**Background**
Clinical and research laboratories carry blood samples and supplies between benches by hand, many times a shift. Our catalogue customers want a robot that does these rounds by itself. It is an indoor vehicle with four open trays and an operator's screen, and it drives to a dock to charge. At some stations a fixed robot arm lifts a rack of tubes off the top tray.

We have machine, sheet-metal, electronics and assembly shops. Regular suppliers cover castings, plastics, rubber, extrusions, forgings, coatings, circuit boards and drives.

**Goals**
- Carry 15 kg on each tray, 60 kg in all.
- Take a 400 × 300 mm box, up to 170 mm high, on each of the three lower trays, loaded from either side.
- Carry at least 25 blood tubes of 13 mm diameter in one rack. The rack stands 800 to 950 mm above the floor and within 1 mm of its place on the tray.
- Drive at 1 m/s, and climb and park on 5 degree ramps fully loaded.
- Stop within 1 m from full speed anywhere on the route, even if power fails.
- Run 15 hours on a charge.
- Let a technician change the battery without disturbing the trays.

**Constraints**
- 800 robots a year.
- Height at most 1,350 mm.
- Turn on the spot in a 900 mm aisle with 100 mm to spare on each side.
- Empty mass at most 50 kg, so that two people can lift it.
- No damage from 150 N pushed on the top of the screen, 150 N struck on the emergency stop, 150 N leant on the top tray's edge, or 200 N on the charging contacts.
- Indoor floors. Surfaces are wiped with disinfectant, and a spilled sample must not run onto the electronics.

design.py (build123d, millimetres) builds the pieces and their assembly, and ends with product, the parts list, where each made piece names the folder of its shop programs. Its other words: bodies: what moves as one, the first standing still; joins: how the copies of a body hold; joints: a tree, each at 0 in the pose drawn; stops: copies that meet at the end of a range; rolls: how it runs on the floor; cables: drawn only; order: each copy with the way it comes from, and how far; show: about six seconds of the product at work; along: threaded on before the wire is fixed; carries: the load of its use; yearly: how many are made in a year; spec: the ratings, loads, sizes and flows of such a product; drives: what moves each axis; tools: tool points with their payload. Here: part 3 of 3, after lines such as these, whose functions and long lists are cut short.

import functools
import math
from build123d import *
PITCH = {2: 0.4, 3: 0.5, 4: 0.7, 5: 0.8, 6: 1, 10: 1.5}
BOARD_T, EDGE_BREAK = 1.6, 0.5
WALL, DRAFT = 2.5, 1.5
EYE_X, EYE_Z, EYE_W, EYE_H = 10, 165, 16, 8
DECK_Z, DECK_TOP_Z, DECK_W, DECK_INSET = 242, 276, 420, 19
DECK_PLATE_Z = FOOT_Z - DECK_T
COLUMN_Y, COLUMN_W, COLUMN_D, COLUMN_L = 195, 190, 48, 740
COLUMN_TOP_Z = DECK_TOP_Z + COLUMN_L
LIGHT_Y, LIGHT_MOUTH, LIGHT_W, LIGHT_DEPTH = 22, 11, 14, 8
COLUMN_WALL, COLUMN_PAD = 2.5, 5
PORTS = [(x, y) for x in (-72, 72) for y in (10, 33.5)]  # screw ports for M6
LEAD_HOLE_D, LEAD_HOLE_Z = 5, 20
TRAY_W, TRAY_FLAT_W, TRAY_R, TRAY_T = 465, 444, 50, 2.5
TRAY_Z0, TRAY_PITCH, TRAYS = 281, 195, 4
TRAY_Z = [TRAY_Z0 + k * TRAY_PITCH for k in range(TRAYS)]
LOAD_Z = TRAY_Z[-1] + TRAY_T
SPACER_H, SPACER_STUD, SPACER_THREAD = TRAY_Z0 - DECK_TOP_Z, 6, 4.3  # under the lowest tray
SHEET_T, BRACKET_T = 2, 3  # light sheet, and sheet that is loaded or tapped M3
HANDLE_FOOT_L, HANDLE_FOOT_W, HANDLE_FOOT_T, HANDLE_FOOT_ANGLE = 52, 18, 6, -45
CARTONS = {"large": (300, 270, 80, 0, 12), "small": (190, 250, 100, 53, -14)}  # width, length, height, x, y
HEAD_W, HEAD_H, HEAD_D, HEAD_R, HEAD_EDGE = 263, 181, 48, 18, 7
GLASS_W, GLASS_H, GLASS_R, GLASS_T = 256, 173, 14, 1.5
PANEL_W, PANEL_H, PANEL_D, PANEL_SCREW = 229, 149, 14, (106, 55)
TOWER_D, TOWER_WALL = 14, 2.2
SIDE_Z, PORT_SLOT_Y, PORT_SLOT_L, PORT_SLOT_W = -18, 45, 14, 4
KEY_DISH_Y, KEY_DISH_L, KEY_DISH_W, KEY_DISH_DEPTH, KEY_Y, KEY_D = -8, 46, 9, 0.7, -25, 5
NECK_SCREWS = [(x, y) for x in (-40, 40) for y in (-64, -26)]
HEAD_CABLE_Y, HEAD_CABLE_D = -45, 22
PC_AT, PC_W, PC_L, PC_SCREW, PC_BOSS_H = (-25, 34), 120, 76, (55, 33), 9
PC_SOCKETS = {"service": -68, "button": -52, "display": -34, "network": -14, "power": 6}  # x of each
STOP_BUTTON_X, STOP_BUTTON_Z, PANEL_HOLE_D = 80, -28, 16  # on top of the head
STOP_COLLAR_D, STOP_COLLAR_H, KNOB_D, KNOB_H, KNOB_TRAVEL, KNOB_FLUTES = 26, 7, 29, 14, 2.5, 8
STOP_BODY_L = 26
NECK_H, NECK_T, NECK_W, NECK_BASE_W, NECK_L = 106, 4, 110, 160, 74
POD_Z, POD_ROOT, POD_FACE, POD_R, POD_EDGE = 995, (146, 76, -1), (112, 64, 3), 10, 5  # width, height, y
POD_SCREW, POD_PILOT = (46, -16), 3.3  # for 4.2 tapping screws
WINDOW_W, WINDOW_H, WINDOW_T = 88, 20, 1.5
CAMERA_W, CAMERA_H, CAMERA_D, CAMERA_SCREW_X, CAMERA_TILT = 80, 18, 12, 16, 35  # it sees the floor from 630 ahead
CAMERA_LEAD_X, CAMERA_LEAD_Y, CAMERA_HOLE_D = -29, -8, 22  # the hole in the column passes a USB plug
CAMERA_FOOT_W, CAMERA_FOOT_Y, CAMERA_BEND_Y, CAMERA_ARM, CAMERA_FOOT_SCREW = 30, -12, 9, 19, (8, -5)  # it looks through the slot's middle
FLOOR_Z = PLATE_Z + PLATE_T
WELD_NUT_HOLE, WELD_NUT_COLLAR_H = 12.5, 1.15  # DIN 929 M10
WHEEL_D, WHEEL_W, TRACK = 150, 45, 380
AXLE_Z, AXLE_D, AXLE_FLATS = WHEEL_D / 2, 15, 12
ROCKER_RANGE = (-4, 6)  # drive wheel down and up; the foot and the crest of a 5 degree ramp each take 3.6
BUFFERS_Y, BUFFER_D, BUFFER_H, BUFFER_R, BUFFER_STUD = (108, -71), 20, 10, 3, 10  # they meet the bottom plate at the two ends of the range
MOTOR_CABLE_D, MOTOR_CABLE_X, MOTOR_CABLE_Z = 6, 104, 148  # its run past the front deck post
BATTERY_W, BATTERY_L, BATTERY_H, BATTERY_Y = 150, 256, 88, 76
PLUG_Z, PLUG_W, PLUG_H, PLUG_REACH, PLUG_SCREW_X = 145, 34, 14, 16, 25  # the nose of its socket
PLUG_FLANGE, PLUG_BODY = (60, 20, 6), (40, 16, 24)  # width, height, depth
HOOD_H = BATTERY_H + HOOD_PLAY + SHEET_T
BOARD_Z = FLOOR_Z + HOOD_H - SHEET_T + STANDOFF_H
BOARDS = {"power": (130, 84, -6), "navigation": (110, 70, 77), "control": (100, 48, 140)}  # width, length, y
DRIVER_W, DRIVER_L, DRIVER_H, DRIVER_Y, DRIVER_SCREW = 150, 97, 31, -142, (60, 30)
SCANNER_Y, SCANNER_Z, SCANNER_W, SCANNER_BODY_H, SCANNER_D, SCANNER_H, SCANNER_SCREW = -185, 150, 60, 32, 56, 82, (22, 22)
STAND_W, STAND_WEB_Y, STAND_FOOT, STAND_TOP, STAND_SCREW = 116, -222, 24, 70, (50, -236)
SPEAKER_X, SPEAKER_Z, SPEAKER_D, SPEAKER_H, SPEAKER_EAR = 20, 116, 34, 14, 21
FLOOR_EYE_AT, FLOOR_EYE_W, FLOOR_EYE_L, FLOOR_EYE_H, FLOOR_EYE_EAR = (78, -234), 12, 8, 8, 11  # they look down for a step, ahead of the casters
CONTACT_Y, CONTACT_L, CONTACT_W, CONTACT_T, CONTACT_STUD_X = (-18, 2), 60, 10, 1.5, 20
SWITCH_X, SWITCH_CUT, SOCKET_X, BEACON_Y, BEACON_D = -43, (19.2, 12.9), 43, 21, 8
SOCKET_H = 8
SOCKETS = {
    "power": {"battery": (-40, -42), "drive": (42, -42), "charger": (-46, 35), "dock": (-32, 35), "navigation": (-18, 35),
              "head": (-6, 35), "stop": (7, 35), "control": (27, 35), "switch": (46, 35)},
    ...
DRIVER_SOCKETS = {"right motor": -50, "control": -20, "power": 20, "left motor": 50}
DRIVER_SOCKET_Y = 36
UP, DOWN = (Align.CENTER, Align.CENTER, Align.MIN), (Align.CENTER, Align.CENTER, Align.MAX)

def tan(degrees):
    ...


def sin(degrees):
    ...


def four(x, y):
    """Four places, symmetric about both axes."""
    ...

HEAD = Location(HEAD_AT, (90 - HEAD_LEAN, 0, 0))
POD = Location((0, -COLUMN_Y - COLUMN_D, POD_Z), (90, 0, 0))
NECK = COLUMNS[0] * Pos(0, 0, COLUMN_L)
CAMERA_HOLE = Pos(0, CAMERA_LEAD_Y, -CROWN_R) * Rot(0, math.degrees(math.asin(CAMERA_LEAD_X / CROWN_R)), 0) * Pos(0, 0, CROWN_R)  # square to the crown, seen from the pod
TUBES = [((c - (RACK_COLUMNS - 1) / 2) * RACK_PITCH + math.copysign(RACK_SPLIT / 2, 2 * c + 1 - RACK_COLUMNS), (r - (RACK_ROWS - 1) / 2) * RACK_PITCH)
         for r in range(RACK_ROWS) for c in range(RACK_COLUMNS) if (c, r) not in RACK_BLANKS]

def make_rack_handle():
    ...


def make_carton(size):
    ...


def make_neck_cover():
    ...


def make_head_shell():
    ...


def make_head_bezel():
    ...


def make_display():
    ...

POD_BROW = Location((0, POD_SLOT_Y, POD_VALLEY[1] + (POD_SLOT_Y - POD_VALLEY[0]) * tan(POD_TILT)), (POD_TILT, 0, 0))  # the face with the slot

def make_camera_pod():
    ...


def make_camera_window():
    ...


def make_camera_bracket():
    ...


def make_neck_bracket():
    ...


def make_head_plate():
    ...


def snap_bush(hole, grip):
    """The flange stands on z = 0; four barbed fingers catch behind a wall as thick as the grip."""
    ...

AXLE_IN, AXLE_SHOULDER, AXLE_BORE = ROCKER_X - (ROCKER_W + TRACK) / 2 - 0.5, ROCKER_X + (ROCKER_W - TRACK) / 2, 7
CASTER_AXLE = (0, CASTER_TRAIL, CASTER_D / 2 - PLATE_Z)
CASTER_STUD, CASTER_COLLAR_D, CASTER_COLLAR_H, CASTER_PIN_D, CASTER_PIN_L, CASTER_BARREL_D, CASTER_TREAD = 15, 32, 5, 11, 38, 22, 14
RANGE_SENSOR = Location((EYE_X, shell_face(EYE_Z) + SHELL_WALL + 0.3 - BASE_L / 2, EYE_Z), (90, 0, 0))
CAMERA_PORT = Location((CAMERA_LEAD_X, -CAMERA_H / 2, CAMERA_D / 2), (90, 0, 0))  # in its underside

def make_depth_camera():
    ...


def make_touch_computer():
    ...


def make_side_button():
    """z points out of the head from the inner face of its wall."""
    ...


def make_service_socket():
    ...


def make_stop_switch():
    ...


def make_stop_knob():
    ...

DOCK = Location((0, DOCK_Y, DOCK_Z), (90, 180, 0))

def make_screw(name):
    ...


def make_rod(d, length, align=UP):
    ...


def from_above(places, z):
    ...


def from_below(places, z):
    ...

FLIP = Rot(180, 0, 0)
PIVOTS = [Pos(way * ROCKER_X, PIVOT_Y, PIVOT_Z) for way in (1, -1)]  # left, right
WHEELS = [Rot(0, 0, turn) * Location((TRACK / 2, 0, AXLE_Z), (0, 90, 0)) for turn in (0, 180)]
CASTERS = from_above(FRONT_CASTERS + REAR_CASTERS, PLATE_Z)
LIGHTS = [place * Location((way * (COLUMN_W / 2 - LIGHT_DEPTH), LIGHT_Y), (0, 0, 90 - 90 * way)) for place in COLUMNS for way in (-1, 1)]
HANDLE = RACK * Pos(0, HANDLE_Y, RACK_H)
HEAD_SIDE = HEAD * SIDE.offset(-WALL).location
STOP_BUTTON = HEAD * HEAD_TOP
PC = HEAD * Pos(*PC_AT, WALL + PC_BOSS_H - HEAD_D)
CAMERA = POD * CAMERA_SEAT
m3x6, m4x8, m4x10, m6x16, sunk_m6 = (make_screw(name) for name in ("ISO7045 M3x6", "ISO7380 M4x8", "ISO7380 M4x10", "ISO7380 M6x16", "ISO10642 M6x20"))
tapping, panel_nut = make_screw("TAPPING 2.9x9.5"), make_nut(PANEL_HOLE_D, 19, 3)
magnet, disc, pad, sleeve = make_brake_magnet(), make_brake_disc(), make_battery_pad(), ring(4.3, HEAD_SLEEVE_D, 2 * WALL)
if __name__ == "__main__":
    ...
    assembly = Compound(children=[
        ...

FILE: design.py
        HANDLE * Pos(0, 0, HANDLE_FOOT_T / 2 + 15) * make_rod(6, 30, DOWN),  # Handle stud-1
        HANDLE * Pos(0, 0, HANDLE_FOOT_T) * make_rack_handle(),  # Rack handle-1
        Pos(*CARTONS["small"][3:], TRAY_Z[0] + TRAY_T) * make_carton("small"),  # Small carton-1
        Pos(*CARTONS["large"][3:], TRAY_Z[1] + TRAY_T) * make_carton("large"),  # Large carton-1
        NECK * make_neck_bracket(),  # Neck bracket-1
        *[NECK * place * m6x16 for place in from_above(PORTS, NECK_T)],  # Neck screw
        NECK * make_neck_cover(),  # Neck cover-1
        HEAD * make_head_shell(),  # Head shell-1
        *[HEAD * place * sleeve for place in from_above(NECK_SCREWS, -WALL - HEAD_D)],  # Head sleeve
        HEAD * Pos(0, 0, WALL - HEAD_D) * make_head_plate(),  # Head plate-1
        *[HEAD * place * make_screw("ISO7380 M4x12") for place in from_above(NECK_SCREWS, WALL + BRACKET_T - HEAD_D)],  # Head screw
        HEAD * Pos(0, HEAD_CABLE_Y, WALL + BRACKET_T - HEAD_D) * snap_bush(HEAD_CABLE_D, BRACKET_T + 2 * WALL + NECK_T),  # Neck bush-1
        HEAD_SIDE * Pos(KEY_Y, 0) * make_side_button(),  # Side button-1
        HEAD_SIDE * Pos(PORT_SLOT_Y, 0) * make_service_socket(),  # Service socket-1
        STOP_BUTTON * make_stop_switch(),  # Stop switch-1
        STOP_BUTTON * Pos(0, 0, STOP_COLLAR_H) * make_stop_knob(),  # Stop knob-1
        STOP_BUTTON * Pos(0, 0, -WALL) * FLIP * panel_nut,  # Panel nut-2
        PC * make_touch_computer(),  # Touch computer-1
        *[PC * place * tapping for place in from_above(four(*PC_SCREW), BOARD_T)],  # Computer screw
        HEAD * make_head_bezel(),  # Head bezel-1
        HEAD * make_display(),  # Display-1
        *[HEAD * place * m3x6 for place in from_below(four(*PANEL_SCREW), -PANEL_D - TOWER_WALL)],  # Display screw
        POD * CAMERA_HOLE * snap_bush(CAMERA_HOLE_D, COLUMN_WALL),  # Lead bush-1
        POD * make_camera_bracket(),  # Camera bracket-1
        CAMERA * make_depth_camera(),  # Depth camera-1
        *[CAMERA * Pos(way * CAMERA_SCREW_X, 0, -SHEET_T) * FLIP * m3x6 for way in (-1, 1)],  # Camera screw
        *[POD * Pos(way * CAMERA_FOOT_SCREW[0], CAMERA_FOOT_SCREW[1], SHEET_T) * m3x6 for way in (-1, 1)],  # Camera foot screw
        POD * make_camera_pod(),  # Camera pod-1
        POD * POD_BROW * Pos(0, 0, -WALL - WINDOW_T) * make_camera_window(),  # Camera window-1
        *[POD * Pos(way * POD_SCREW[0], POD_SCREW[1], -COLUMN_D) * FLIP * make_screw("TAPPING 4.2x60") for way in (-1, 1)],  # Pod screw
    ])


# ======================================================== the product
def n(name, first=1, last=None):
    """Names of the copies first to last."""
    return [f"{name}-{k}" for k in range(first, (last or first) + 1)]


def point(place, x=0, y=0, z=0):
    return list((place * Pos(x, y, z)).position)


def way_of(place, x=0, y=0, z=1):
    return list((place * Pos(x, y, z)).position - place.position)


def put(copies, way=(0, 0, 1), travel=40):
    return {"put": copies, "from": list(way), "travel": travel}


def joined(copies, to, how):
    return [[copy, to, how] for copy in copies]


def tapped(places, d, z0, z1):
    return [{"male": False, "d": d, "pitch": PITCH[d], "from": [x, y, z0], "to": [x, y, z1]} for x, y in places]


def male(d, pitch, length):
    return [{"male": True, "d": d, "pitch": pitch, "from": [0, 0, 0], "to": [0, 0, length]}]


def made(name, material, finish, **more):
    return {name: {"folder": name.lower().replace(" ", "_"), "material": material, "finish": finish, **more}}


def bought(name, what, finish, material, grams, **more):
    return {name: {"bought": what, "finish": finish, "material": material, "grams": grams, **more}}


def standard(what, finish, *names):
    return {name: {"bought": what, "finish": finish} for name in names}


WHITE, WHITE_PAINT, BLACK, BLACK_PAINT, IVORY = "#f1efea plastic", "#f1efea paint", "black plastic", "black paint", "#efe9d2 plastic"
ZINC, BLACKENED = "zinc steel", "blackened steel"
HUB_MOTOR = ("brushless hub motor 150 x 45, 24 V 150 W, 5 N m rated, 12 N m and 10 A peak, two 6002-2RS bearings, Hall sensors, 4096-count encoder "
             "and spring-applied 6 N m brake")
CASTER = "twin-wheel swivel castor 60 mm, polyurethane, ball race, M10 stem, 50 kg"
STOP = "emergency stop button 16 mm, latching, twist release, two NC contacts 30 V 3 A"

PIECES = {
    **made("Bottom plate", "mild steel S235", BLACK_PAINT),
    **made("Deck plate", "aluminium 6061-T6", "aluminium"),
    **made("Deck post", "aluminium 6061-T6", "aluminium"),
    **made("Shell post", "aluminium 6061-T6", "aluminium"),
    **made("Cross beam", "steel DC01", ZINC),
    **made("Rocker", "aluminium 6061-T6", "aluminium"),
    **made("Pivot block", "aluminium 6061-T6", "aluminium"),
    **made("Axle clamp", "structural steel S355", ZINC),
    **made("Battery bar", "steel DC01", ZINC),
    **made("Battery hood", "aluminium 5052-H32", "aluminium"),
    **made("Battery pad", "foam", "black foam"),
    **made("Scanner bracket", "steel DC01", ZINC),
    **made("Dock bracket", "mild steel S235", ZINC),
    **made("Power board", "FR4", "green plastic"),
    **made("Control board", "FR4", "green plastic"),
    **made("Base shell", "ABS", WHITE),
    **made("Base top", "ABS", WHITE),
    **made("Deck cover", "ABS", WHITE),
    **made("Dock panel", "ABS", BLACK),
    **made("Dock contact", "brass C260", "nickel"),
    **made("Foot plate", "aluminium 6061-T6", WHITE_PAINT),
    **made("Front column", "aluminium 6063-T6", WHITE_PAINT),
    **made("Rear column", "aluminium 6063-T6", WHITE_PAINT),
    **made("Light diffuser", "PC", "#2a1cf0 plastic"),
    **made("Column cap", "ABS", WHITE),
    **made("Tray", "aluminium 5052-H32", WHITE_PAINT),
    **made("Top tray", "aluminium 5052-H32", WHITE_PAINT),
    **made("Tray bracket", "steel DC01", WHITE_PAINT),
    **made("Rack stop", "ABS", BLACK),
    **made("Marker plate", "acrylic", WHITE),
    **made("Tube rack", "acetal (POM)", IVORY),
    **made("Handle foot", "acetal (POM)", IVORY),
    **made("Rack handle", "acetal (POM)", IVORY),
    **made("Neck bracket", "mild steel S235", ZINC),
    **made("Neck cover", "ABS", WHITE),
    **made("Head shell", "PC-ABS", WHITE),
    **made("Head plate", "steel DC01", ZINC),
    **made("Head bezel", "PC-ABS", WHITE),
    **made("Camera pod", "ABS", WHITE),
    **made("Camera bracket", "aluminium 5052-H32", "aluminium"),
    **made("Camera window", "acrylic", BLACK),  # a grade that passes infrared
    **bought("Motor axle", HUB_MOTOR, "steel", "steel", 115),
    **bought("Motor stator", HUB_MOTOR, "copper", "steel", 880),
    **bought("Encoder board", HUB_MOTOR, "green plastic", "FR4", 10),
    **bought("Bearing inner ring", HUB_MOTOR, "steel", "steel", 10),
    **bought("Bearing outer ring", HUB_MOTOR, "steel", "steel", 20),
    **bought("Motor rotor", HUB_MOTOR, BLACK_PAINT, "steel", 720),
    **bought("Motor lid", HUB_MOTOR, BLACK_PAINT, "aluminium", 115),
    **bought("Brake magnet", HUB_MOTOR, ZINC, "steel", 560),
    **bought("Brake disc", HUB_MOTOR, "dark grey plastic", "phenolic laminate", 25),
    **bought("Encoder ring", HUB_MOTOR, "grey plastic", "ferrite", 8),
    **bought("Tyre", HUB_MOTOR, "black rubber", "rubber", 330),
    **bought("Caster stem", CASTER, ZINC, "steel", 68, threads=male(10, PITCH[10], CASTER_STUD)),
    **bought("Caster body", CASTER, BLACK, "PA6", 80),
    **bought("Caster wheels", CASTER, "dark grey plastic", "PA6", 95),
    **bought("Pivot bush", "flanged plain bearing 12 x 14 x 12, steel-backed PTFE", "steel", "steel", 5),
    **bought("Pivot shaft", "hardened and ground shaft 12 g6 x 50", "steel", "hardened shaft steel", 44),
    **bought("Bump stop", "rubber buffer 20 x 10 with M6 x 10 stud", "black rubber", "rubber", 8, threads=male(6, PITCH[6], -BUFFER_STUD)),
    **bought("Battery", "LiFePO4 battery pack 25.6 V 25 Ah with handle, drawer plug, thermistor, and a protection board that reports its charge over CAN", "#1f7fd0 plastic", "ABS", 5800),
    **bought("Battery socket", "blind-mate drawer socket, two 45 A poles and two signal pins", BLACK, "PA6", 30, threads=tapped([(-PLUG_SCREW_X, 0), (PLUG_SCREW_X, 0)], 3, 0, -PLUG_FLANGE[2])),
    **bought("Motor driver", "two-channel brushless servo driver 24 V, 15 A a channel, two brake outputs, CAN, stop input", BLACK_PAINT, "aluminium", 450, threads=tapped(four(*DRIVER_SCREW), 4, 0, 8)),
    **bought("Navigation computer", "single-board navigation computer 12 V 10 W with heat sink and audio amplifier", "green plastic", "FR4", 110),
    **bought("Touch computer", "Android board 12 V 5 W with heat sink and Wi-Fi antenna", "green plastic", "FR4", 90),
    **bought("Laser scanner", "2D laser scanner 905 nm, 270 degrees, 25 m, 12 V 3 W", BLACK, "PC", 200, threads=tapped(four(*SCANNER_SCREW), 3, 0, 6)),
    **bought("Depth camera", "USB depth camera 5 V 2 W, 58 x 46 degrees", BLACK, "aluminium", 35, threads=tapped([(-CAMERA_SCREW_X, 0), (CAMERA_SCREW_X, 0)], 3, 0, 6)),
    **bought("Display", "10.1 inch touch display 4 W with cover glass", "#0a0f1c paint", "glass", 520, threads=tapped(four(*PANEL_SCREW), 3, -PANEL_D, 6 - PANEL_D)),
    **bought("Speaker", "speaker 34 mm 8 ohm 3 W", BLACK, "ABS", 22),
    **bought("Range sensor", "infrared time-of-flight sensor 5 V, 8 x 8 zones, 60 x 60 degrees", BLACK, "ABS", 3),
    **bought("Floor sensor", "infrared cliff sensor 5 V", BLACK, "ABS", 3),
    **bought("Dock sensor", "infrared dock receiver 5 V", "#301018 plastic", "ABS", 3),
    **bought("Light tape", "blue LED tape 8 mm, 12 V 1.7 W, self-adhesive", "#2a1cf0 plastic", "PET", 8),
    **bought("Side button", "sealed tact switch 12 V 50 mA with 5 mm cap", WHITE, "ABS", 1),
    **bought("Service socket", "USB-C panel socket", BLACK, "ABS", 2),
    **bought("Stop switch", STOP, "yellow plastic", "PA6", 16, threads=male(PANEL_HOLE_D, 1, -12)),
    **bought("Stop knob", STOP, "red plastic", "PA6", 7),

    **bought("Charge socket", "GX16 panel socket, three poles, 7 A", "chrome", "zinc", 14, threads=male(PANEL_HOLE_D, 1, -10)),
    **bought("Panel nut", "panel nut M16 x 1", "chrome", "brass", 3, threads=[{"male": False, "d": PANEL_HOLE_D, "pitch": 1, "from": [0, 0, 0], "to": [0, 0, 3]}]),
    **bought("Cable bush", "nylon snap bush for a 35 mm hole", BLACK, "PA6", 2),
    **bought("Neck bush", "nylon snap bush for a 22 mm hole", BLACK, "PA6", 1),
    **bought("Lead bush", "nylon snap bush for a 22 mm hole in a thin wall", BLACK, "PA6", 0.7),
    **bought("Edge guard", "PVC edge guard clip for 4 mm sheet, 44 long", BLACK, "PVC", 1.7),
    **bought("Cable clip", "nylon cable clip for a 20 mm tube and a 6 mm cable", BLACK, "PA6", 2),
    **bought("Ring terminal", "crimp ring terminal M3", "steel", "copper", 0.15),
    **bought("Caster nut", "DIN 929 weld nut M10", BLACK_PAINT, "steel", 10, threads=tapped([(0, 0)], 10, -WELD_NUT_COLLAR_H, 8)),
    **bought("Tray spacer", "hexagon spacer M3 x 5, male and female", "nickel", "brass", 1.8,
             threads=male(3, PITCH[3], -SPACER_STUD) + tapped([(0, 0)], 3, SPACER_H, SPACER_H - SPACER_THREAD)),
    **bought("Head sleeve", "steel spacer 4.3 x 6 x 5", ZINC, "steel", 0.5),
    **bought("Tube grip", "rubber sleeve 13.5 x 16.2 x 5", "black rubber", "rubber", 0.4),
    **bought("Small carton", "carton 190 x 250 x 100", "#8a6a44 paint", "card", 90, prop=True),
    **bought("Large carton", "carton 300 x 270 x 80", "#8a6a44 paint", "card", 130, prop=True),
    **standard("SWITCH rocker", BLACK, "Main switch"),
    **standard("ISO7380 M4x6", BLACKENED, "Hood screw"),
    **standard("ISO7380 M4x8", BLACKENED, "Floor screw", "Bar screw", "Panel screw", "Cover screw", "Bracket screw", "Flange screw"),
    **standard("ISO7380 M4x10", BLACKENED, "Driver screw", "Shell screw"),
    **standard("ISO7380 M4x12", BLACKENED, "Shell post screw", "Head screw"),
    **standard("TAPPING 4.2x60", BLACKENED, "Pod screw"),
    **standard("ISO7380 M5x16", BLACKENED, "Foot screw"),
    **standard("ISO7380 M6x16", ZINC, "Block screw", "Deck post screw", "Neck screw"),
    **standard("ISO4762 M5x20", ZINC, "Clamp screw"),
    **standard("ISO4026 M5x8", BLACKENED, "Set screw"),
    **standard("ISO2338 4x10", "steel", "Block dowel"),
    **standard("ISO10642 M3x6", BLACKENED, "Tray screw"),
    **standard("ISO10642 M6x20", ZINC, "Deck screw", "Column screw"),
    **standard("ISO7045 M2x5", ZINC, "Marker screw"),
    **standard("ISO7045 M3x6", ZINC, "Board screw", "Speaker screw", "Sensor screw", "Display screw", "Camera screw", "Camera foot screw"),
    **standard("ISO7045 M3x8", ZINC, "Scanner screw", "Socket screw"),
    **standard("ISO7045 M3x10", ZINC, "Cap screw"),
    **standard("TAPPING 2.9x9.5", ZINC, "Stop screw", "Computer screw"),
    **standard("ISO4032 M3", "brass", "Contact nut", "Terminal nut"),
    **standard("STUD M3x10", "stainless steel", "Contact stud"),
    **standard("STANDOFF M3x10", ZINC, "Standoff"),
    **standard("ROD M6x30", "stainless steel", "Handle stud"),
}

# ---- Bodies and joints
BELOW, FRONT, REAR, LEFT, RIGHT = (0, 0, -1), (0, -1, 0), (0, 1, 0), (1, 0, 0), (-1, 0, 0)
BODIES, JOINTS, STOPS, DRIVES, DRIVE_STEPS = {"frame": []}, [], [], [], []
for k, side in enumerate(("left", "right"), 1):
    fixed = n("Motor axle", k) + n("Motor stator", k) + n("Brake magnet", k) + n("Encoder board", k) + n("Bearing inner ring", 2 * k - 1, 2 * k)
    turning = n("Motor rotor", k) + n("Motor lid", k) + n("Brake disc", k) + n("Encoder ring", k) + n("Tyre", k) + n("Bearing outer ring", 2 * k - 1, 2 * k)
    clamp_screws, bushes, buffers, dowels, set_screws = (n(name, 2 * k - 1, 2 * k) for name in ("Clamp screw", "Pivot bush", "Bump stop", "Block dowel", "Set screw"))
    swing = f"{side} suspension"
    BODIES[f"{side} rocker"] = n("Rocker", k) + bushes + buffers + n("Axle clamp", k) + clamp_screws + fixed + n("Caster stem", 3 - k)
    BODIES[f"{side} wheel"] = turning
    JOINTS += [{"name": swing, "type": "hinge", "on": "frame", "moves": f"{side} rocker", "at": point(PIVOTS[k - 1]), "axis": [1, 0, 0], "range": list(ROCKER_RANGE), "holds_by": "load"},
               {"name": f"{side} wheel", "type": "hinge", "on": f"{side} rocker", "moves": f"{side} wheel", "at": point(WHEELS[k - 1]), "axis": [1, 0, 0]}]
    STOPS += [{"joint": swing, "at": angle, "between": [buffer_name, "Bottom plate-1"]} for angle, buffer_name in zip(ROCKER_RANGE, buffers)]
    # 100 kg take 3.9 N m on 5 degrees, and 5.8 while speeding up there; 780 degrees a second are 1.02 m/s. Parked there they take 3.2 of the brake's 6 N m.
    DRIVES.append({"joint": f"{side} wheel", "by": [f"Motor stator-{k}", f"Motor rotor-{k}"], "rated": 5, "peak": 12, "speed": 780, "brake": True})
    DRIVE_STEPS += [
        {"group": f"{side} pivot", "steps": [{"put": n("Pivot block", k)}, put(dowels, BELOW)]},
        {"group": f"{side} drive", "steps": [
            {"put": n("Rocker", k)}, put(bushes[:1], LEFT), put(bushes[1:], RIGHT), put(buffers, BELOW),
            put([f"@{side} pivot"], BELOW, 60), put(n("Pivot shaft", k), LEFT, 60), put(set_screws),
            put(fixed + turning, BELOW, 150), put(n("Axle clamp", k), BELOW), put(clamp_screws, BELOW)]},
        put([f"@{side} drive"], travel=200), put(n("Block screw", 2 * k - 1, 2 * k), BELOW)]
CASTER_NAMES = [f"{row} {side} caster" for row in ("front", "rear") for side in ("right", "left")]
for k, (name, place, carrier) in enumerate(zip(CASTER_NAMES, CASTERS, ("right rocker", "left rocker", "frame", "frame")), 1):
    BODIES[name], BODIES[f"{name} wheels"] = n("Caster body", k), n("Caster wheels", k)
    JOINTS += [{"name": name, "type": "hinge", "on": carrier, "moves": name, "at": point(place), "axis": [0, 0, 1]},
               {"name": f"{name} wheels", "type": "hinge", "on": name, "moves": f"{name} wheels", "at": point(place, *CASTER_AXLE), "axis": [1, 0, 0]}]

# ---- Order of assembly: most that is electric in the base goes onto the open plate, but the range sensor comes with the shell, and the battery and the rear panel near the end
FACE, BACK = way_of(HEAD), way_of(HEAD, z=-1)


def column_steps(k, name):
    return [{"group": name.lower(), "steps": [
        {"put": n("Foot plate", k)}, put(n("Cable bush", k)), put(n(name)), put(n("Column screw", 4 * k - 3, 4 * k), BELOW),
        *[put(n("Light tape", i), way_of(LIGHTS[i - 1], 1, 0, 0)) for i in (2 * k - 1, 2 * k)], put(n("Light diffuser", 2 * k - 1, 2 * k), travel=COLUMN_L + 10)]},
        put([f"@{name.lower()}"]), put(n("Foot screw", 4 * k - 3, 4 * k))]


def tray_steps(k, tray):
    """Tray k slides in from the side onto its spacers or brackets."""
    if k == 1:
        under = [put(n("Tray spacer", 1, 4))]
    else:
        under = [step for i, way in ((2 * k - 3, REAR), (2 * k - 2, FRONT)) for step in (put(n("Tray bracket", i), way), put(n("Bracket screw", 2 * i - 1, 2 * i), way))]
    return [*under, {"put": [tray], "path": [[0, 0, 5], [TRAY_W, 0, 0]]}, put(n("Tray screw", 4 * k - 3, 4 * k)),
            put(n("Flange screw", 8 * k - 7, 8 * k - 4), REAR), put(n("Flange screw", 8 * k - 3, 8 * k), FRONT)]


ORDER = [
    {"put": n("Bottom plate")}, put(n("Caster nut", 1, 2)), put(n("Edge guard", 1), LEFT, 15), put(n("Edge guard", 2), RIGHT, 15),
    put(n("Cross beam"), BELOW), put(n("Deck post", 1, 4)), put(n("Deck post screw", 1, 4), BELOW), put(n("Cable clip", 1, 2), travel=130),
    *DRIVE_STEPS,
    put(n("Shell post", 1, 8)), put(n("Shell post screw", 1, 8), BELOW),
    *[put(n("Caster stem", k) + n("Caster body", k) + n("Caster wheels", k), BELOW) for k in range(1, 5)],
    put(n("Motor driver"), travel=200), put(n("Driver screw", 1, 4), BELOW), put(n("Floor sensor", 1, 2)), put(n("Sensor screw", 1, 4)),
    {"group": "scanner", "steps": [
        {"put": n("Scanner bracket")}, put(n("Laser scanner")), put(n("Scanner screw", 1, 4), BELOW), put(n("Speaker", 1, 2), FRONT), put(n("Speaker screw", 1, 4), FRONT)]},
    put(["@scanner"], travel=80), put(n("Dock bracket", 1, 2)), put(n("Floor screw", 1, 6)),
    {"group": "electronics", "steps": [
        {"put": n("Battery hood")}, put(n("Standoff", 1, 12), BELOW), put(n("Battery socket"), FRONT), put(n("Socket screw", 1, 2), REAR), put(n("Battery pad", 1, 2), REAR),
        put(n("Power board") + n("Navigation computer") + n("Control board")), put(n("Board screw", 1, 12))]},
    put(["@electronics"], travel=200), put(n("Hood screw", 1, 4)),
    {"group": "shell", "steps": [{"put": n("Base shell")}, put(n("Range sensor"), REAR)]},
    put(["@shell"], travel=260), put(n("Shell screw", 1, 4)),
    put(n("Base top"), travel=100), put(n("Cover screw", 1, 4)),
    put(n("Deck plate")), put(n("Deck screw", 1, 4)), put(n("Deck cover")), put(n("Cover screw", 5, 8)),
    *column_steps(1, "Front column"), *column_steps(2, "Rear column"),
    *[step for k in range(1, TRAYS) for step in tray_steps(k, f"Tray-{k}")],
    {"group": "top tray", "steps": [
        {"put": n("Top tray")}, put(n("Rack stop", 1, 4)), put(n("Stop screw", 1, 8), BELOW), put(n("Marker plate")), put(n("Marker screw", 1, 2))]},
    *tray_steps(TRAYS, "@top tray"),
    put(n("Column cap")), put(n("Cap screw"), REAR), put(n("Lead bush"), way_of(POD * CAMERA_HOLE)), put(n("Neck bracket")), put(n("Neck screw", 1, 4)), put(n("Neck cover"), travel=110),
    {"group": "camera", "steps": [{"put": n("Camera bracket")}, put(n("Depth camera"), way_of(CAMERA)), put(n("Camera screw", 1, 2), way_of(CAMERA, z=-1))]},
    put(["@camera"], FRONT), put(n("Camera foot screw", 1, 2), FRONT),
    {"group": "pod", "steps": [{"put": n("Camera pod")}, put(n("Camera window"), REAR)]},
    put(["@pod"], FRONT), put(n("Pod screw", 1, 2), REAR, 70),
    {"group": "head", "steps": [
        {"put": n("Head shell")}, {"put": n("Side button") + n("Service socket"), "path": [way_of(HEAD_SIDE, z=-5), way_of(HEAD, z=40)]},
        put(n("Stop switch") + n("Stop knob"), way_of(STOP_BUTTON)), {"put": n("Panel nut", 2), "path": [way_of(STOP_BUTTON, z=-STOP_BODY_L), way_of(HEAD, z=40)]},
        put(n("Touch computer"), FACE, 60), put(n("Computer screw", 1, 4), FACE)]},
    put(["@head"], FACE), put(n("Head sleeve", 1, 4), FACE), put(n("Head plate"), FACE), put(n("Head screw", 1, 4) + n("Neck bush"), FACE),
    {"group": "screen", "steps": [{"put": n("Head bezel")}, put(n("Display"), FACE)]},
    put(["@screen"], FACE), put(n("Display screw", 1, 4), BACK, 50),
    put(n("Battery"), REAR, BATTERY_L + 70), put(n("Battery bar"), REAR, 70), put(n("Bar screw", 1, 2), REAR),
    {"group": "contacts", "steps": [{"put": n("Dock contact", 1)}, put(n("Contact stud", 1, 2), REAR)]},
    {"group": "second contact", "steps": [{"put": n("Dock contact", 2)}, put(n("Contact stud", 3, 4), REAR)]},
    {"group": "rear panel", "steps": [
        {"put": n("Dock panel")}, put(["@contacts"], REAR), put(["@second contact"], REAR), put(n("Contact nut", 1, 4), FRONT),
        put(n("Ring terminal", 1, 2), FRONT), put(n("Terminal nut", 1, 2), FRONT),
        put(n("Main switch") + n("Charge socket"), REAR), put(n("Panel nut", 1) + n("Dock sensor"), FRONT)]},
    put(["@rear panel"], REAR), put(n("Panel screw", 1, 4), REAR),
    {"group": "rack", "steps": [
        {"put": n("Tube rack")}, put(n("Tube grip", 1, len(TUBES))), put(n("Handle stud")), put(n("Handle foot")), put(n("Rack handle"))]},
    put(["@rack"]),
    *[{"put": n(name), "path": [[0, 0, 10], [TRAY_W, 0, 0]]} for name in ("Small carton", "Large carton")],
]

JOINS = [
    *[join for k in (1, 2) for join in joined(n("Pivot bush", 2 * k - 1, 2 * k), f"Rocker-{k}", "press")],
    *[join for k in (1, 2) for join in joined(n("Block dowel", 2 * k - 1, 2 * k), f"Pivot block-{k}", "press")],
    *[[f"Axle clamp-{k}", f"Motor axle-{k}", "clamp"] for k in (1, 2)],
    *joined(n("Caster nut", 1, 2), "Bottom plate-1", "weld"),
    *joined(n("Edge guard", 1, 2), "Bottom plate-1", "clamp"),
    *[[f"Cable clip-{k}", f"Deck post-{k}", "clamp"] for k in (1, 2)],
    *joined(n("Standoff", 1, 12), "Battery hood-1", "press"),  # clinched: the sheet flows into a groove
    *joined(n("Battery pad", 1, 2), "Battery hood-1", "glue"),
    ["Range sensor-1", "Base shell-1", "glue"],
    *[join for k in (1, 2) for join in joined(n("Contact stud", 2 * k - 1, 2 * k), f"Dock contact-{k}", "press")],  # clinched likewise
    ["Main switch-1", "Dock panel-1", "snap"],
    ["Dock sensor-1", "Dock panel-1", "glue"],
    *[[f"Cable bush-{k}", f"Foot plate-{k}", "snap"] for k in (1, 2)],
    *joined(n("Light tape", 1, 2), "Front column-1", "glue"), *joined(n("Light tape", 3, 4), "Rear column-1", "glue"),
    ["Neck bush-1", "Neck bracket-1", "snap"], ["Lead bush-1", "Front column-1", "snap"],
    *joined(n("Side button") + n("Service socket"), "Head shell-1", "glue"),
    ["Display-1", "Head bezel-1", "glue"],
    ["Camera window-1", "Camera pod-1", "glue"],
    *joined(n("Tube grip", 1, len(TUBES)), "Tube rack-1", "press"),
    ["Tube rack-1", "Top tray-1", "rests"], ["Small carton-1", "Tray-1", "rests"], ["Large carton-1", "Tray-2", "rests"],
]

# ---- Cables
# Rail     Source                                   Current          Feeds
# 25.6 V   battery, 25 A fuse on the power board    21 A peak        drive relay K1 -> motor driver -> both hub motors (10 A peak each) and their brakes (0.35 A each)
# 25.6 V   5 A fuse, main switch                    1.8 A            the 12 V and 5 V converters
# 29.2 V   dock contacts or charge socket           7 A              a diode each, 10 A fuse, battery
# 12 V     converter U1                             3.3 A of 5       navigation computer (scanner, speakers, camera), touch computer (display), lights, coil of K1
# 5 V      converter U2                             0.3 A of 3       control board, range sensor, two floor sensors, dock sensor
# Each motor cable holds three phases, the brake's pair, the Hall sensors and the encoder, and ends on its channel of the driver.
# The stop button's first contact reaches the driver's stop input through the control board: the driver slows at 1.5 m/s2, which takes 0.7 s,
# and lets the brakes fall. The second contact opens the coil of K1, which a capacitor holds for 0.8 to 1.8 s. The brakes are fed from behind K1,
# so they also fall at the main switch, a blown fuse or a battery cut-out; alone they stop 100 kg in 0.35 m, or under 1 m down 5 degrees.
# The control board charges the driver's capacitors through 10 ohm before it closes K1, and reads the voltage behind K1: if that stays up
# with the relay off, it doesn't start. A diode across K1's contact leads braking current back.
# The charger's plug bridges the socket's third pole to minus, which keeps K1 open whether the charger is on or off.
# The control board also reads the dock's voltage, and the battery's charge over CAN. Leads with different jobs have different plugs.
LOW, MIDDLE, HIGH, UPPER = BOARD_Z + 20, BOARD_Z + 27, BOARD_Z + 34, BOARD_Z + 41  # the layers of the harness over the boards
DUCT_Z, DROP_Y, REAR_DROP_Y, RISE_Y = DECK_PLATE_Z - 6, -75, 180, -30
LOOP_X, LOOP_Z = -95, FLOOR_Z + HOOD_H + 5.5  # the rear panel's leads turn here, so that it can be laid aside for the battery
LANE = {"camera": -9, "network": -3.5, "power": 2.5, "stop": 7.5, "light": 13}  # side by side in the foot of a column


def socket(board_name, name, dx=0):
    x, y = SOCKETS[board_name][name]
    return x + dx, y + BOARDS[board_name][2], BOARD_Z + BOARD_T + SOCKET_H


def driver_socket(name):
    return DRIVER_SOCKETS[name], DRIVER_Y + DRIVER_SOCKET_Y, FLOOR_Z + DRIVER_H + SOCKET_H


def over(at, z):
    return at[0], at[1], z


def cable(d, corners, finish="black rubber", first="frame"):
    """A cable along straight runs between the corners, which it rounds with a radius over three diameters; its first bend lies on the body first."""
    points = [Vector(p) for p in corners]
    ways = [(b - a).normalized() for a, b in zip(points, points[1:])]
    through = [(points[0], ways[0])]
    for p, a, b in zip(points[1:], ways, ways[1:]):
        reach = 3.2 * d * tan(a.get_angle(b) / 2)
        through += [(p - a * reach, a), (p + b * reach, b)]
    through.append((points[-1], ways[-1]))
    apart = [(p, way) for k, (p, way) in enumerate(through) if k == 0 or (p - through[k - 1][0]).length > 0.5]
    return {"d": d, "finish": finish, "through": [[first if k < 3 else "frame", list(p), list(way)] for k, (p, way) in enumerate(apart)]}


def jumper(d, a, b, z, finish="black rubber"):
    return cable(d, [a, over(a, z), over(b, z), b], finish)


def to_front_column(start, z, x):
    """From a socket over the boards, out of the housing's open top, and under the deck to the foot of the front column."""
    return [start, over(start, z), (x, 0, z), (x, RISE_Y, z), (x, RISE_Y - 35, DUCT_Z), (x, -COLUMN_Y - LIGHT_Y, DUCT_Z)]


def to_head(x, end_x, end_y):
    """Up the front column, through neck and head shell, to a socket in the head."""
    slot_x, behind, inside = x - 1.5, -HEAD_D - 18, -HEAD_D + 18
    knee = point(HEAD, slot_x, HEAD_CABLE_Y, behind)
    return [(x, -COLUMN_Y - LIGHT_Y, COLUMN_TOP_Z - 150), over(knee, COLUMN_TOP_Z - 50), knee, point(HEAD, slot_x, HEAD_CABLE_Y, inside), point(HEAD, end_x, end_y, inside)]


def to_light(x, y):
    """From under the deck into a column, and out through the floor of its light channel."""
    z = DECK_TOP_Z + LEAD_HOLE_Z
    return [(x, y, DUCT_Z), (x, y, z), (math.copysign(COLUMN_W / 2 - LIGHT_DEPTH, x), y, z)]


def to_rear_panel(d, start, z, lane_y, end, finish="black rubber"):
    """Over the battery's rear end, in a loop to the right, and back behind the panel."""
    end, back_z = point(DOCK, *end), LOOP_Z - 6.4 * d
    run = [(end[0], lane_y, back_z)] if back_z - end[2] > 6.4 * d else []
    return cable(d, [start, over(start, z), (start[0], REAR_DROP_Y, z), (start[0], REAR_DROP_Y, LOOP_Z), (start[0], lane_y, LOOP_Z), (LOOP_X, lane_y, LOOP_Z),
                     (LOOP_X, lane_y, back_z if run else end[2]), *run, (end[0], lane_y, end[2]), end], finish)


def in_head(d, *corners):
    return cable(d, [point(HEAD, *corner) for corner in corners])


RED, BLUE, GREY = "red plastic", "blue plastic", "grey plastic"
PC_EDGE_Y, PC_FACE_Z = PC_AT[1] - PC_L / 2, WALL + PC_BOSS_H + BOARD_T - HEAD_D
battery_plug, drive_plug = (over(socket("power", name), BOARD_Z + BOARD_T + 4) for name in ("battery", "drive"))
battery_lead, gauge_lead = (-PLUG_BODY[0] / 2, DROP_Y, PLUG_Z), (-PLUG_BODY[0] / 4, DROP_Y, PLUG_Z + PLUG_BODY[1] / 2)
scanner_lead = (SOCKETS["navigation"]["scanner"][0], SCANNER_Y + SCANNER_W / 2, SCANNER_Z + 15)
camera_lead = point(CAMERA * CAMERA_PORT)
camera_knee = point(CAMERA * CAMERA_PORT, z=(-COLUMN_Y - LIGHT_Y - camera_lead[1]) / sin(CAMERA_TILT))
range_lead = point(RANGE_SENSOR, z=-5)

CABLES = [
    cable(6, [battery_lead, (battery_plug[0], DROP_Y, PLUG_Z), (battery_plug[0], DROP_Y, battery_plug[2]), battery_plug], RED),
    cable(2.5, [gauge_lead, over(gauge_lead, LOW), (-54, -40, MIDDLE), (-54, 100, MIDDLE), over(socket("control", "battery"), MIDDLE), socket("control", "battery")], GREY),
    cable(6, [drive_plug, (drive_plug[0], DROP_Y, drive_plug[2]), (drive_plug[0], DROP_Y, FLOOR_Z + 72), over(driver_socket("power"), FLOOR_Z + 53), driver_socket("power")], RED),
    jumper(3.5, socket("power", "navigation"), socket("navigation", "power"), LOW + 2, RED),
    jumper(4, socket("power", "control"), socket("control", "power"), MIDDLE, GREY),
    jumper(3.5, socket("navigation", "control"), socket("control", "navigation"), LOW + 2, GREY),
    cable(3, [socket("control", "driver"), over(socket("control", "driver"), LOW + 3.5), (-60, 110, LOW + 3.5), (-60, DROP_Y, LOW + 3.5), (-60, DROP_Y, FLOOR_Z + 66),
              over(driver_socket("control"), FLOOR_Z + 60), driver_socket("control")], GREY),
    cable(4.5, [scanner_lead, (scanner_lead[0], DROP_Y, scanner_lead[2]), (scanner_lead[0], DROP_Y, MIDDLE), over(socket("navigation", "scanner"), MIDDLE), socket("navigation", "scanner")]),
    cable(2.5, [range_lead, (range_lead[0], STAND_WEB_Y - 8, EYE_Z), (57, STAND_WEB_Y - 8, EYE_Z), (57, DROP_Y, EYE_Z), (57, DROP_Y, MIDDLE), (57, 114, MIDDLE),
                over(socket("control", "range"), MIDDLE), socket("control", "range")]),
    cable(4, to_front_column(socket("power", "head"), MIDDLE, LANE["power"]) + to_head(LANE["power"], PC_SOCKETS["power"], PC_EDGE_Y), RED),
    cable(4.5, to_front_column(socket("navigation", "head"), HIGH, LANE["network"]) + to_head(LANE["network"], PC_SOCKETS["network"], PC_EDGE_Y), BLUE),
    cable(4, to_front_column(socket("power", "stop"), MIDDLE, LANE["stop"]) + to_head(LANE["stop"], 30, -20) + [point(HEAD, STOP_BUTTON_X, 0, -HEAD_D + 18),
          point(STOP_BUTTON, z=-STOP_BODY_L - 20), point(STOP_BUTTON, z=-STOP_BODY_L)], "yellow plastic"),
    cable(3.5, to_front_column(socket("navigation", "camera"), MIDDLE, LANE["camera"]) + [(LANE["camera"], -COLUMN_Y - LIGHT_Y, POD_Z - 180),
          over(camera_knee, POD_Z - 90), camera_knee, camera_lead]),
    to_rear_panel(4, socket("power", "charger"), HIGH, 208, (SOCKET_X, 0, -16), RED),
    to_rear_panel(3, socket("power", "dock", -2.5), HIGH, 213.5, (CONTACT_STUD_X, CONTACT_Y[0], CONTACT_T - 10)),
    to_rear_panel(3, socket("power", "dock", 2.5), HIGH, 217.5, (CONTACT_STUD_X, CONTACT_Y[1], CONTACT_T - 10), RED),
    to_rear_panel(2.5, socket("control", "beacon"), LOW, 221, (0, BEACON_Y, -WALL - 6)),
    to_rear_panel(4, socket("power", "switch"), HIGH, 225.5, (SWITCH_X, 0, -17)),
    in_head(1, (PC_SOCKETS["display"], PC_EDGE_Y, PC_FACE_Z + 5), (PC_SOCKETS["display"], PC_EDGE_Y - 12, PC_FACE_Z + 5), (PC_SOCKETS["display"], PC_EDGE_Y - 12, -PANEL_D)),
    in_head(2, (PC_SOCKETS["button"], PC_EDGE_Y, PC_FACE_Z + 5), (PC_SOCKETS["button"], KEY_Y, PC_FACE_Z + 5), (-HEAD_W / 2 + 24, KEY_Y, SIDE_Z), (-HEAD_W / 2 + WALL + 5.5, KEY_Y, SIDE_Z)),
    in_head(2, (PC_SOCKETS["service"], PC_EDGE_Y, PC_FACE_Z + 5), (PC_SOCKETS["service"], PC_EDGE_Y - 10, PC_FACE_Z + 5), (-95, PC_EDGE_Y - 10, SIDE_Z - 4),
            (-95, PORT_SLOT_Y, SIDE_Z), (-HEAD_W / 2 + WALL + 8.5, PORT_SLOT_Y, SIDE_Z)),
]
for way, side in ((1, "left"), (-1, "right")):
    motor, audio = driver_socket(f"{side} motor"), socket("navigation", f"{side} speaker")
    rise_x, loop_z, side_x, speaker_y = way * MOTOR_CABLE_X, MOTOR_CABLE_Z, way * 66, STAND_WEB_Y - BRACKET_T - SPEAKER_H / 2
    front, rear = socket("control", "front lights", 2 * way), socket("control", "rear lights", 2 * way)
    eye, eye_socket, eye_x = (way * FLOOR_EYE_AT[0], FLOOR_EYE_AT[1], FLOOR_Z + FLOOR_EYE_H), socket("control", "floor", 3 * way), way * 71
    CABLES += [
        cable(MOTOR_CABLE_D, [(way * (TRACK / 2 + AXLE_IN), 0, AXLE_Z), (rise_x, 0, AXLE_Z), (rise_x, 0, loop_z), (rise_x, motor[1], loop_z), over(motor, loop_z), motor], first=f"{side} rocker"),
        cable(2.5, [eye, over(eye, FLOOR_Z + 48), (eye_x, DRIVER_Y - 40, FLOOR_Z + 48), (eye_x, DROP_Y, FLOOR_Z + 48), (eye_x, DROP_Y, LOW), (eye_x, 148, LOW),
                    (eye_socket[0] + way * 12, 148, LOW), over(eye_socket, LOW), eye_socket]),
        cable(2.5, [(way * (SPEAKER_X + SPEAKER_D / 2), speaker_y, SPEAKER_Z), (side_x, speaker_y, SPEAKER_Z), (side_x, DRIVER_Y - 40, FLOOR_Z + 48), (side_x, DROP_Y, FLOOR_Z + 48),
                    (side_x, DROP_Y, LOW), (side_x, 40, LOW), over(audio, LOW), audio]),
        cable(2.5, [front, over(front, UPPER), (way * 22, 90, UPPER), (way * 22, RISE_Y, UPPER), (way * 22, RISE_Y - 30, DUCT_Z), (way * LANE["light"], SCANNER_Y + 40, DUCT_Z),
                    *to_light(way * LANE["light"], -COLUMN_Y - LIGHT_Y)]),
        cable(2.5, [rear, over(rear, DUCT_Z), *to_light(way * LANE["light"], COLUMN_Y + LIGHT_Y)]),
    ]

TRAY_NAMES = n("Tray", 1, TRAYS - 1) + n("Top tray")
TRAY_LOAD_KG = 15

product = {
    "name": "Four-tray laboratory sample transport robot",
    "yearly": 800,
    "pieces": PIECES,
    "bodies": BODIES,
    "joins": JOINS,
    "joints": JOINTS,
    "stops": STOPS,
    "drives": DRIVES,
    "rolls": {"along": [0, -1, 0], "wheels": [["left wheel", "Tyre-1"], ["right wheel", "Tyre-2"], *[[f"{name} wheels", f"Caster wheels-{k}"] for k, name in enumerate(CASTER_NAMES, 1)]]},
    "tools": [{"on": name, "at": [0, 0, z + TRAY_T], "payload_kg": TRAY_LOAD_KG} for name, z in zip(TRAY_NAMES, TRAY_Z)],
    "carries": [{"on": [name], "newtons": round(TRAY_LOAD_KG * 9.81)} for name in TRAY_NAMES],
    "cables": CABLES,
    "order": ORDER,
    "show": [
        {"light": True, "seconds": 0.5},
        {"move": {"roll": 600}, "seconds": 2},
        {"move": {name: 180 for name in CASTER_NAMES}, "seconds": 0.7},
        {"move": {"roll": 0}, "seconds": 2},
    ],
    "spec": {"size": [None, 540, 1216], "grams": 40000, "volts": 25.6, "watts": 43, "run_hours": 15, "loads": [
        {"on": "Display-1", "newtons": 150, "way": BACK, "at": point(HEAD, y=GLASS_H / 2 - 10)},  # pushed by its screen
        {"on": "Stop knob-1", "newtons": 150, "way": way_of(STOP_BUTTON, z=-1), "at": point(STOP_BUTTON, z=STOP_COLLAR_H + KNOB_H)},  # struck, for a moment only
        {"on": "Top tray-1", "newtons": 150, "way": list(BELOW), "at": [TRAY_FLAT_W / 2, 0, LOAD_Z]},  # leant on
        {"on": "Dock contact-1", "newtons": 200, "way": list(FRONT), "at": point(DOCK, 0, CONTACT_Y[0], CONTACT_T)}]},
}
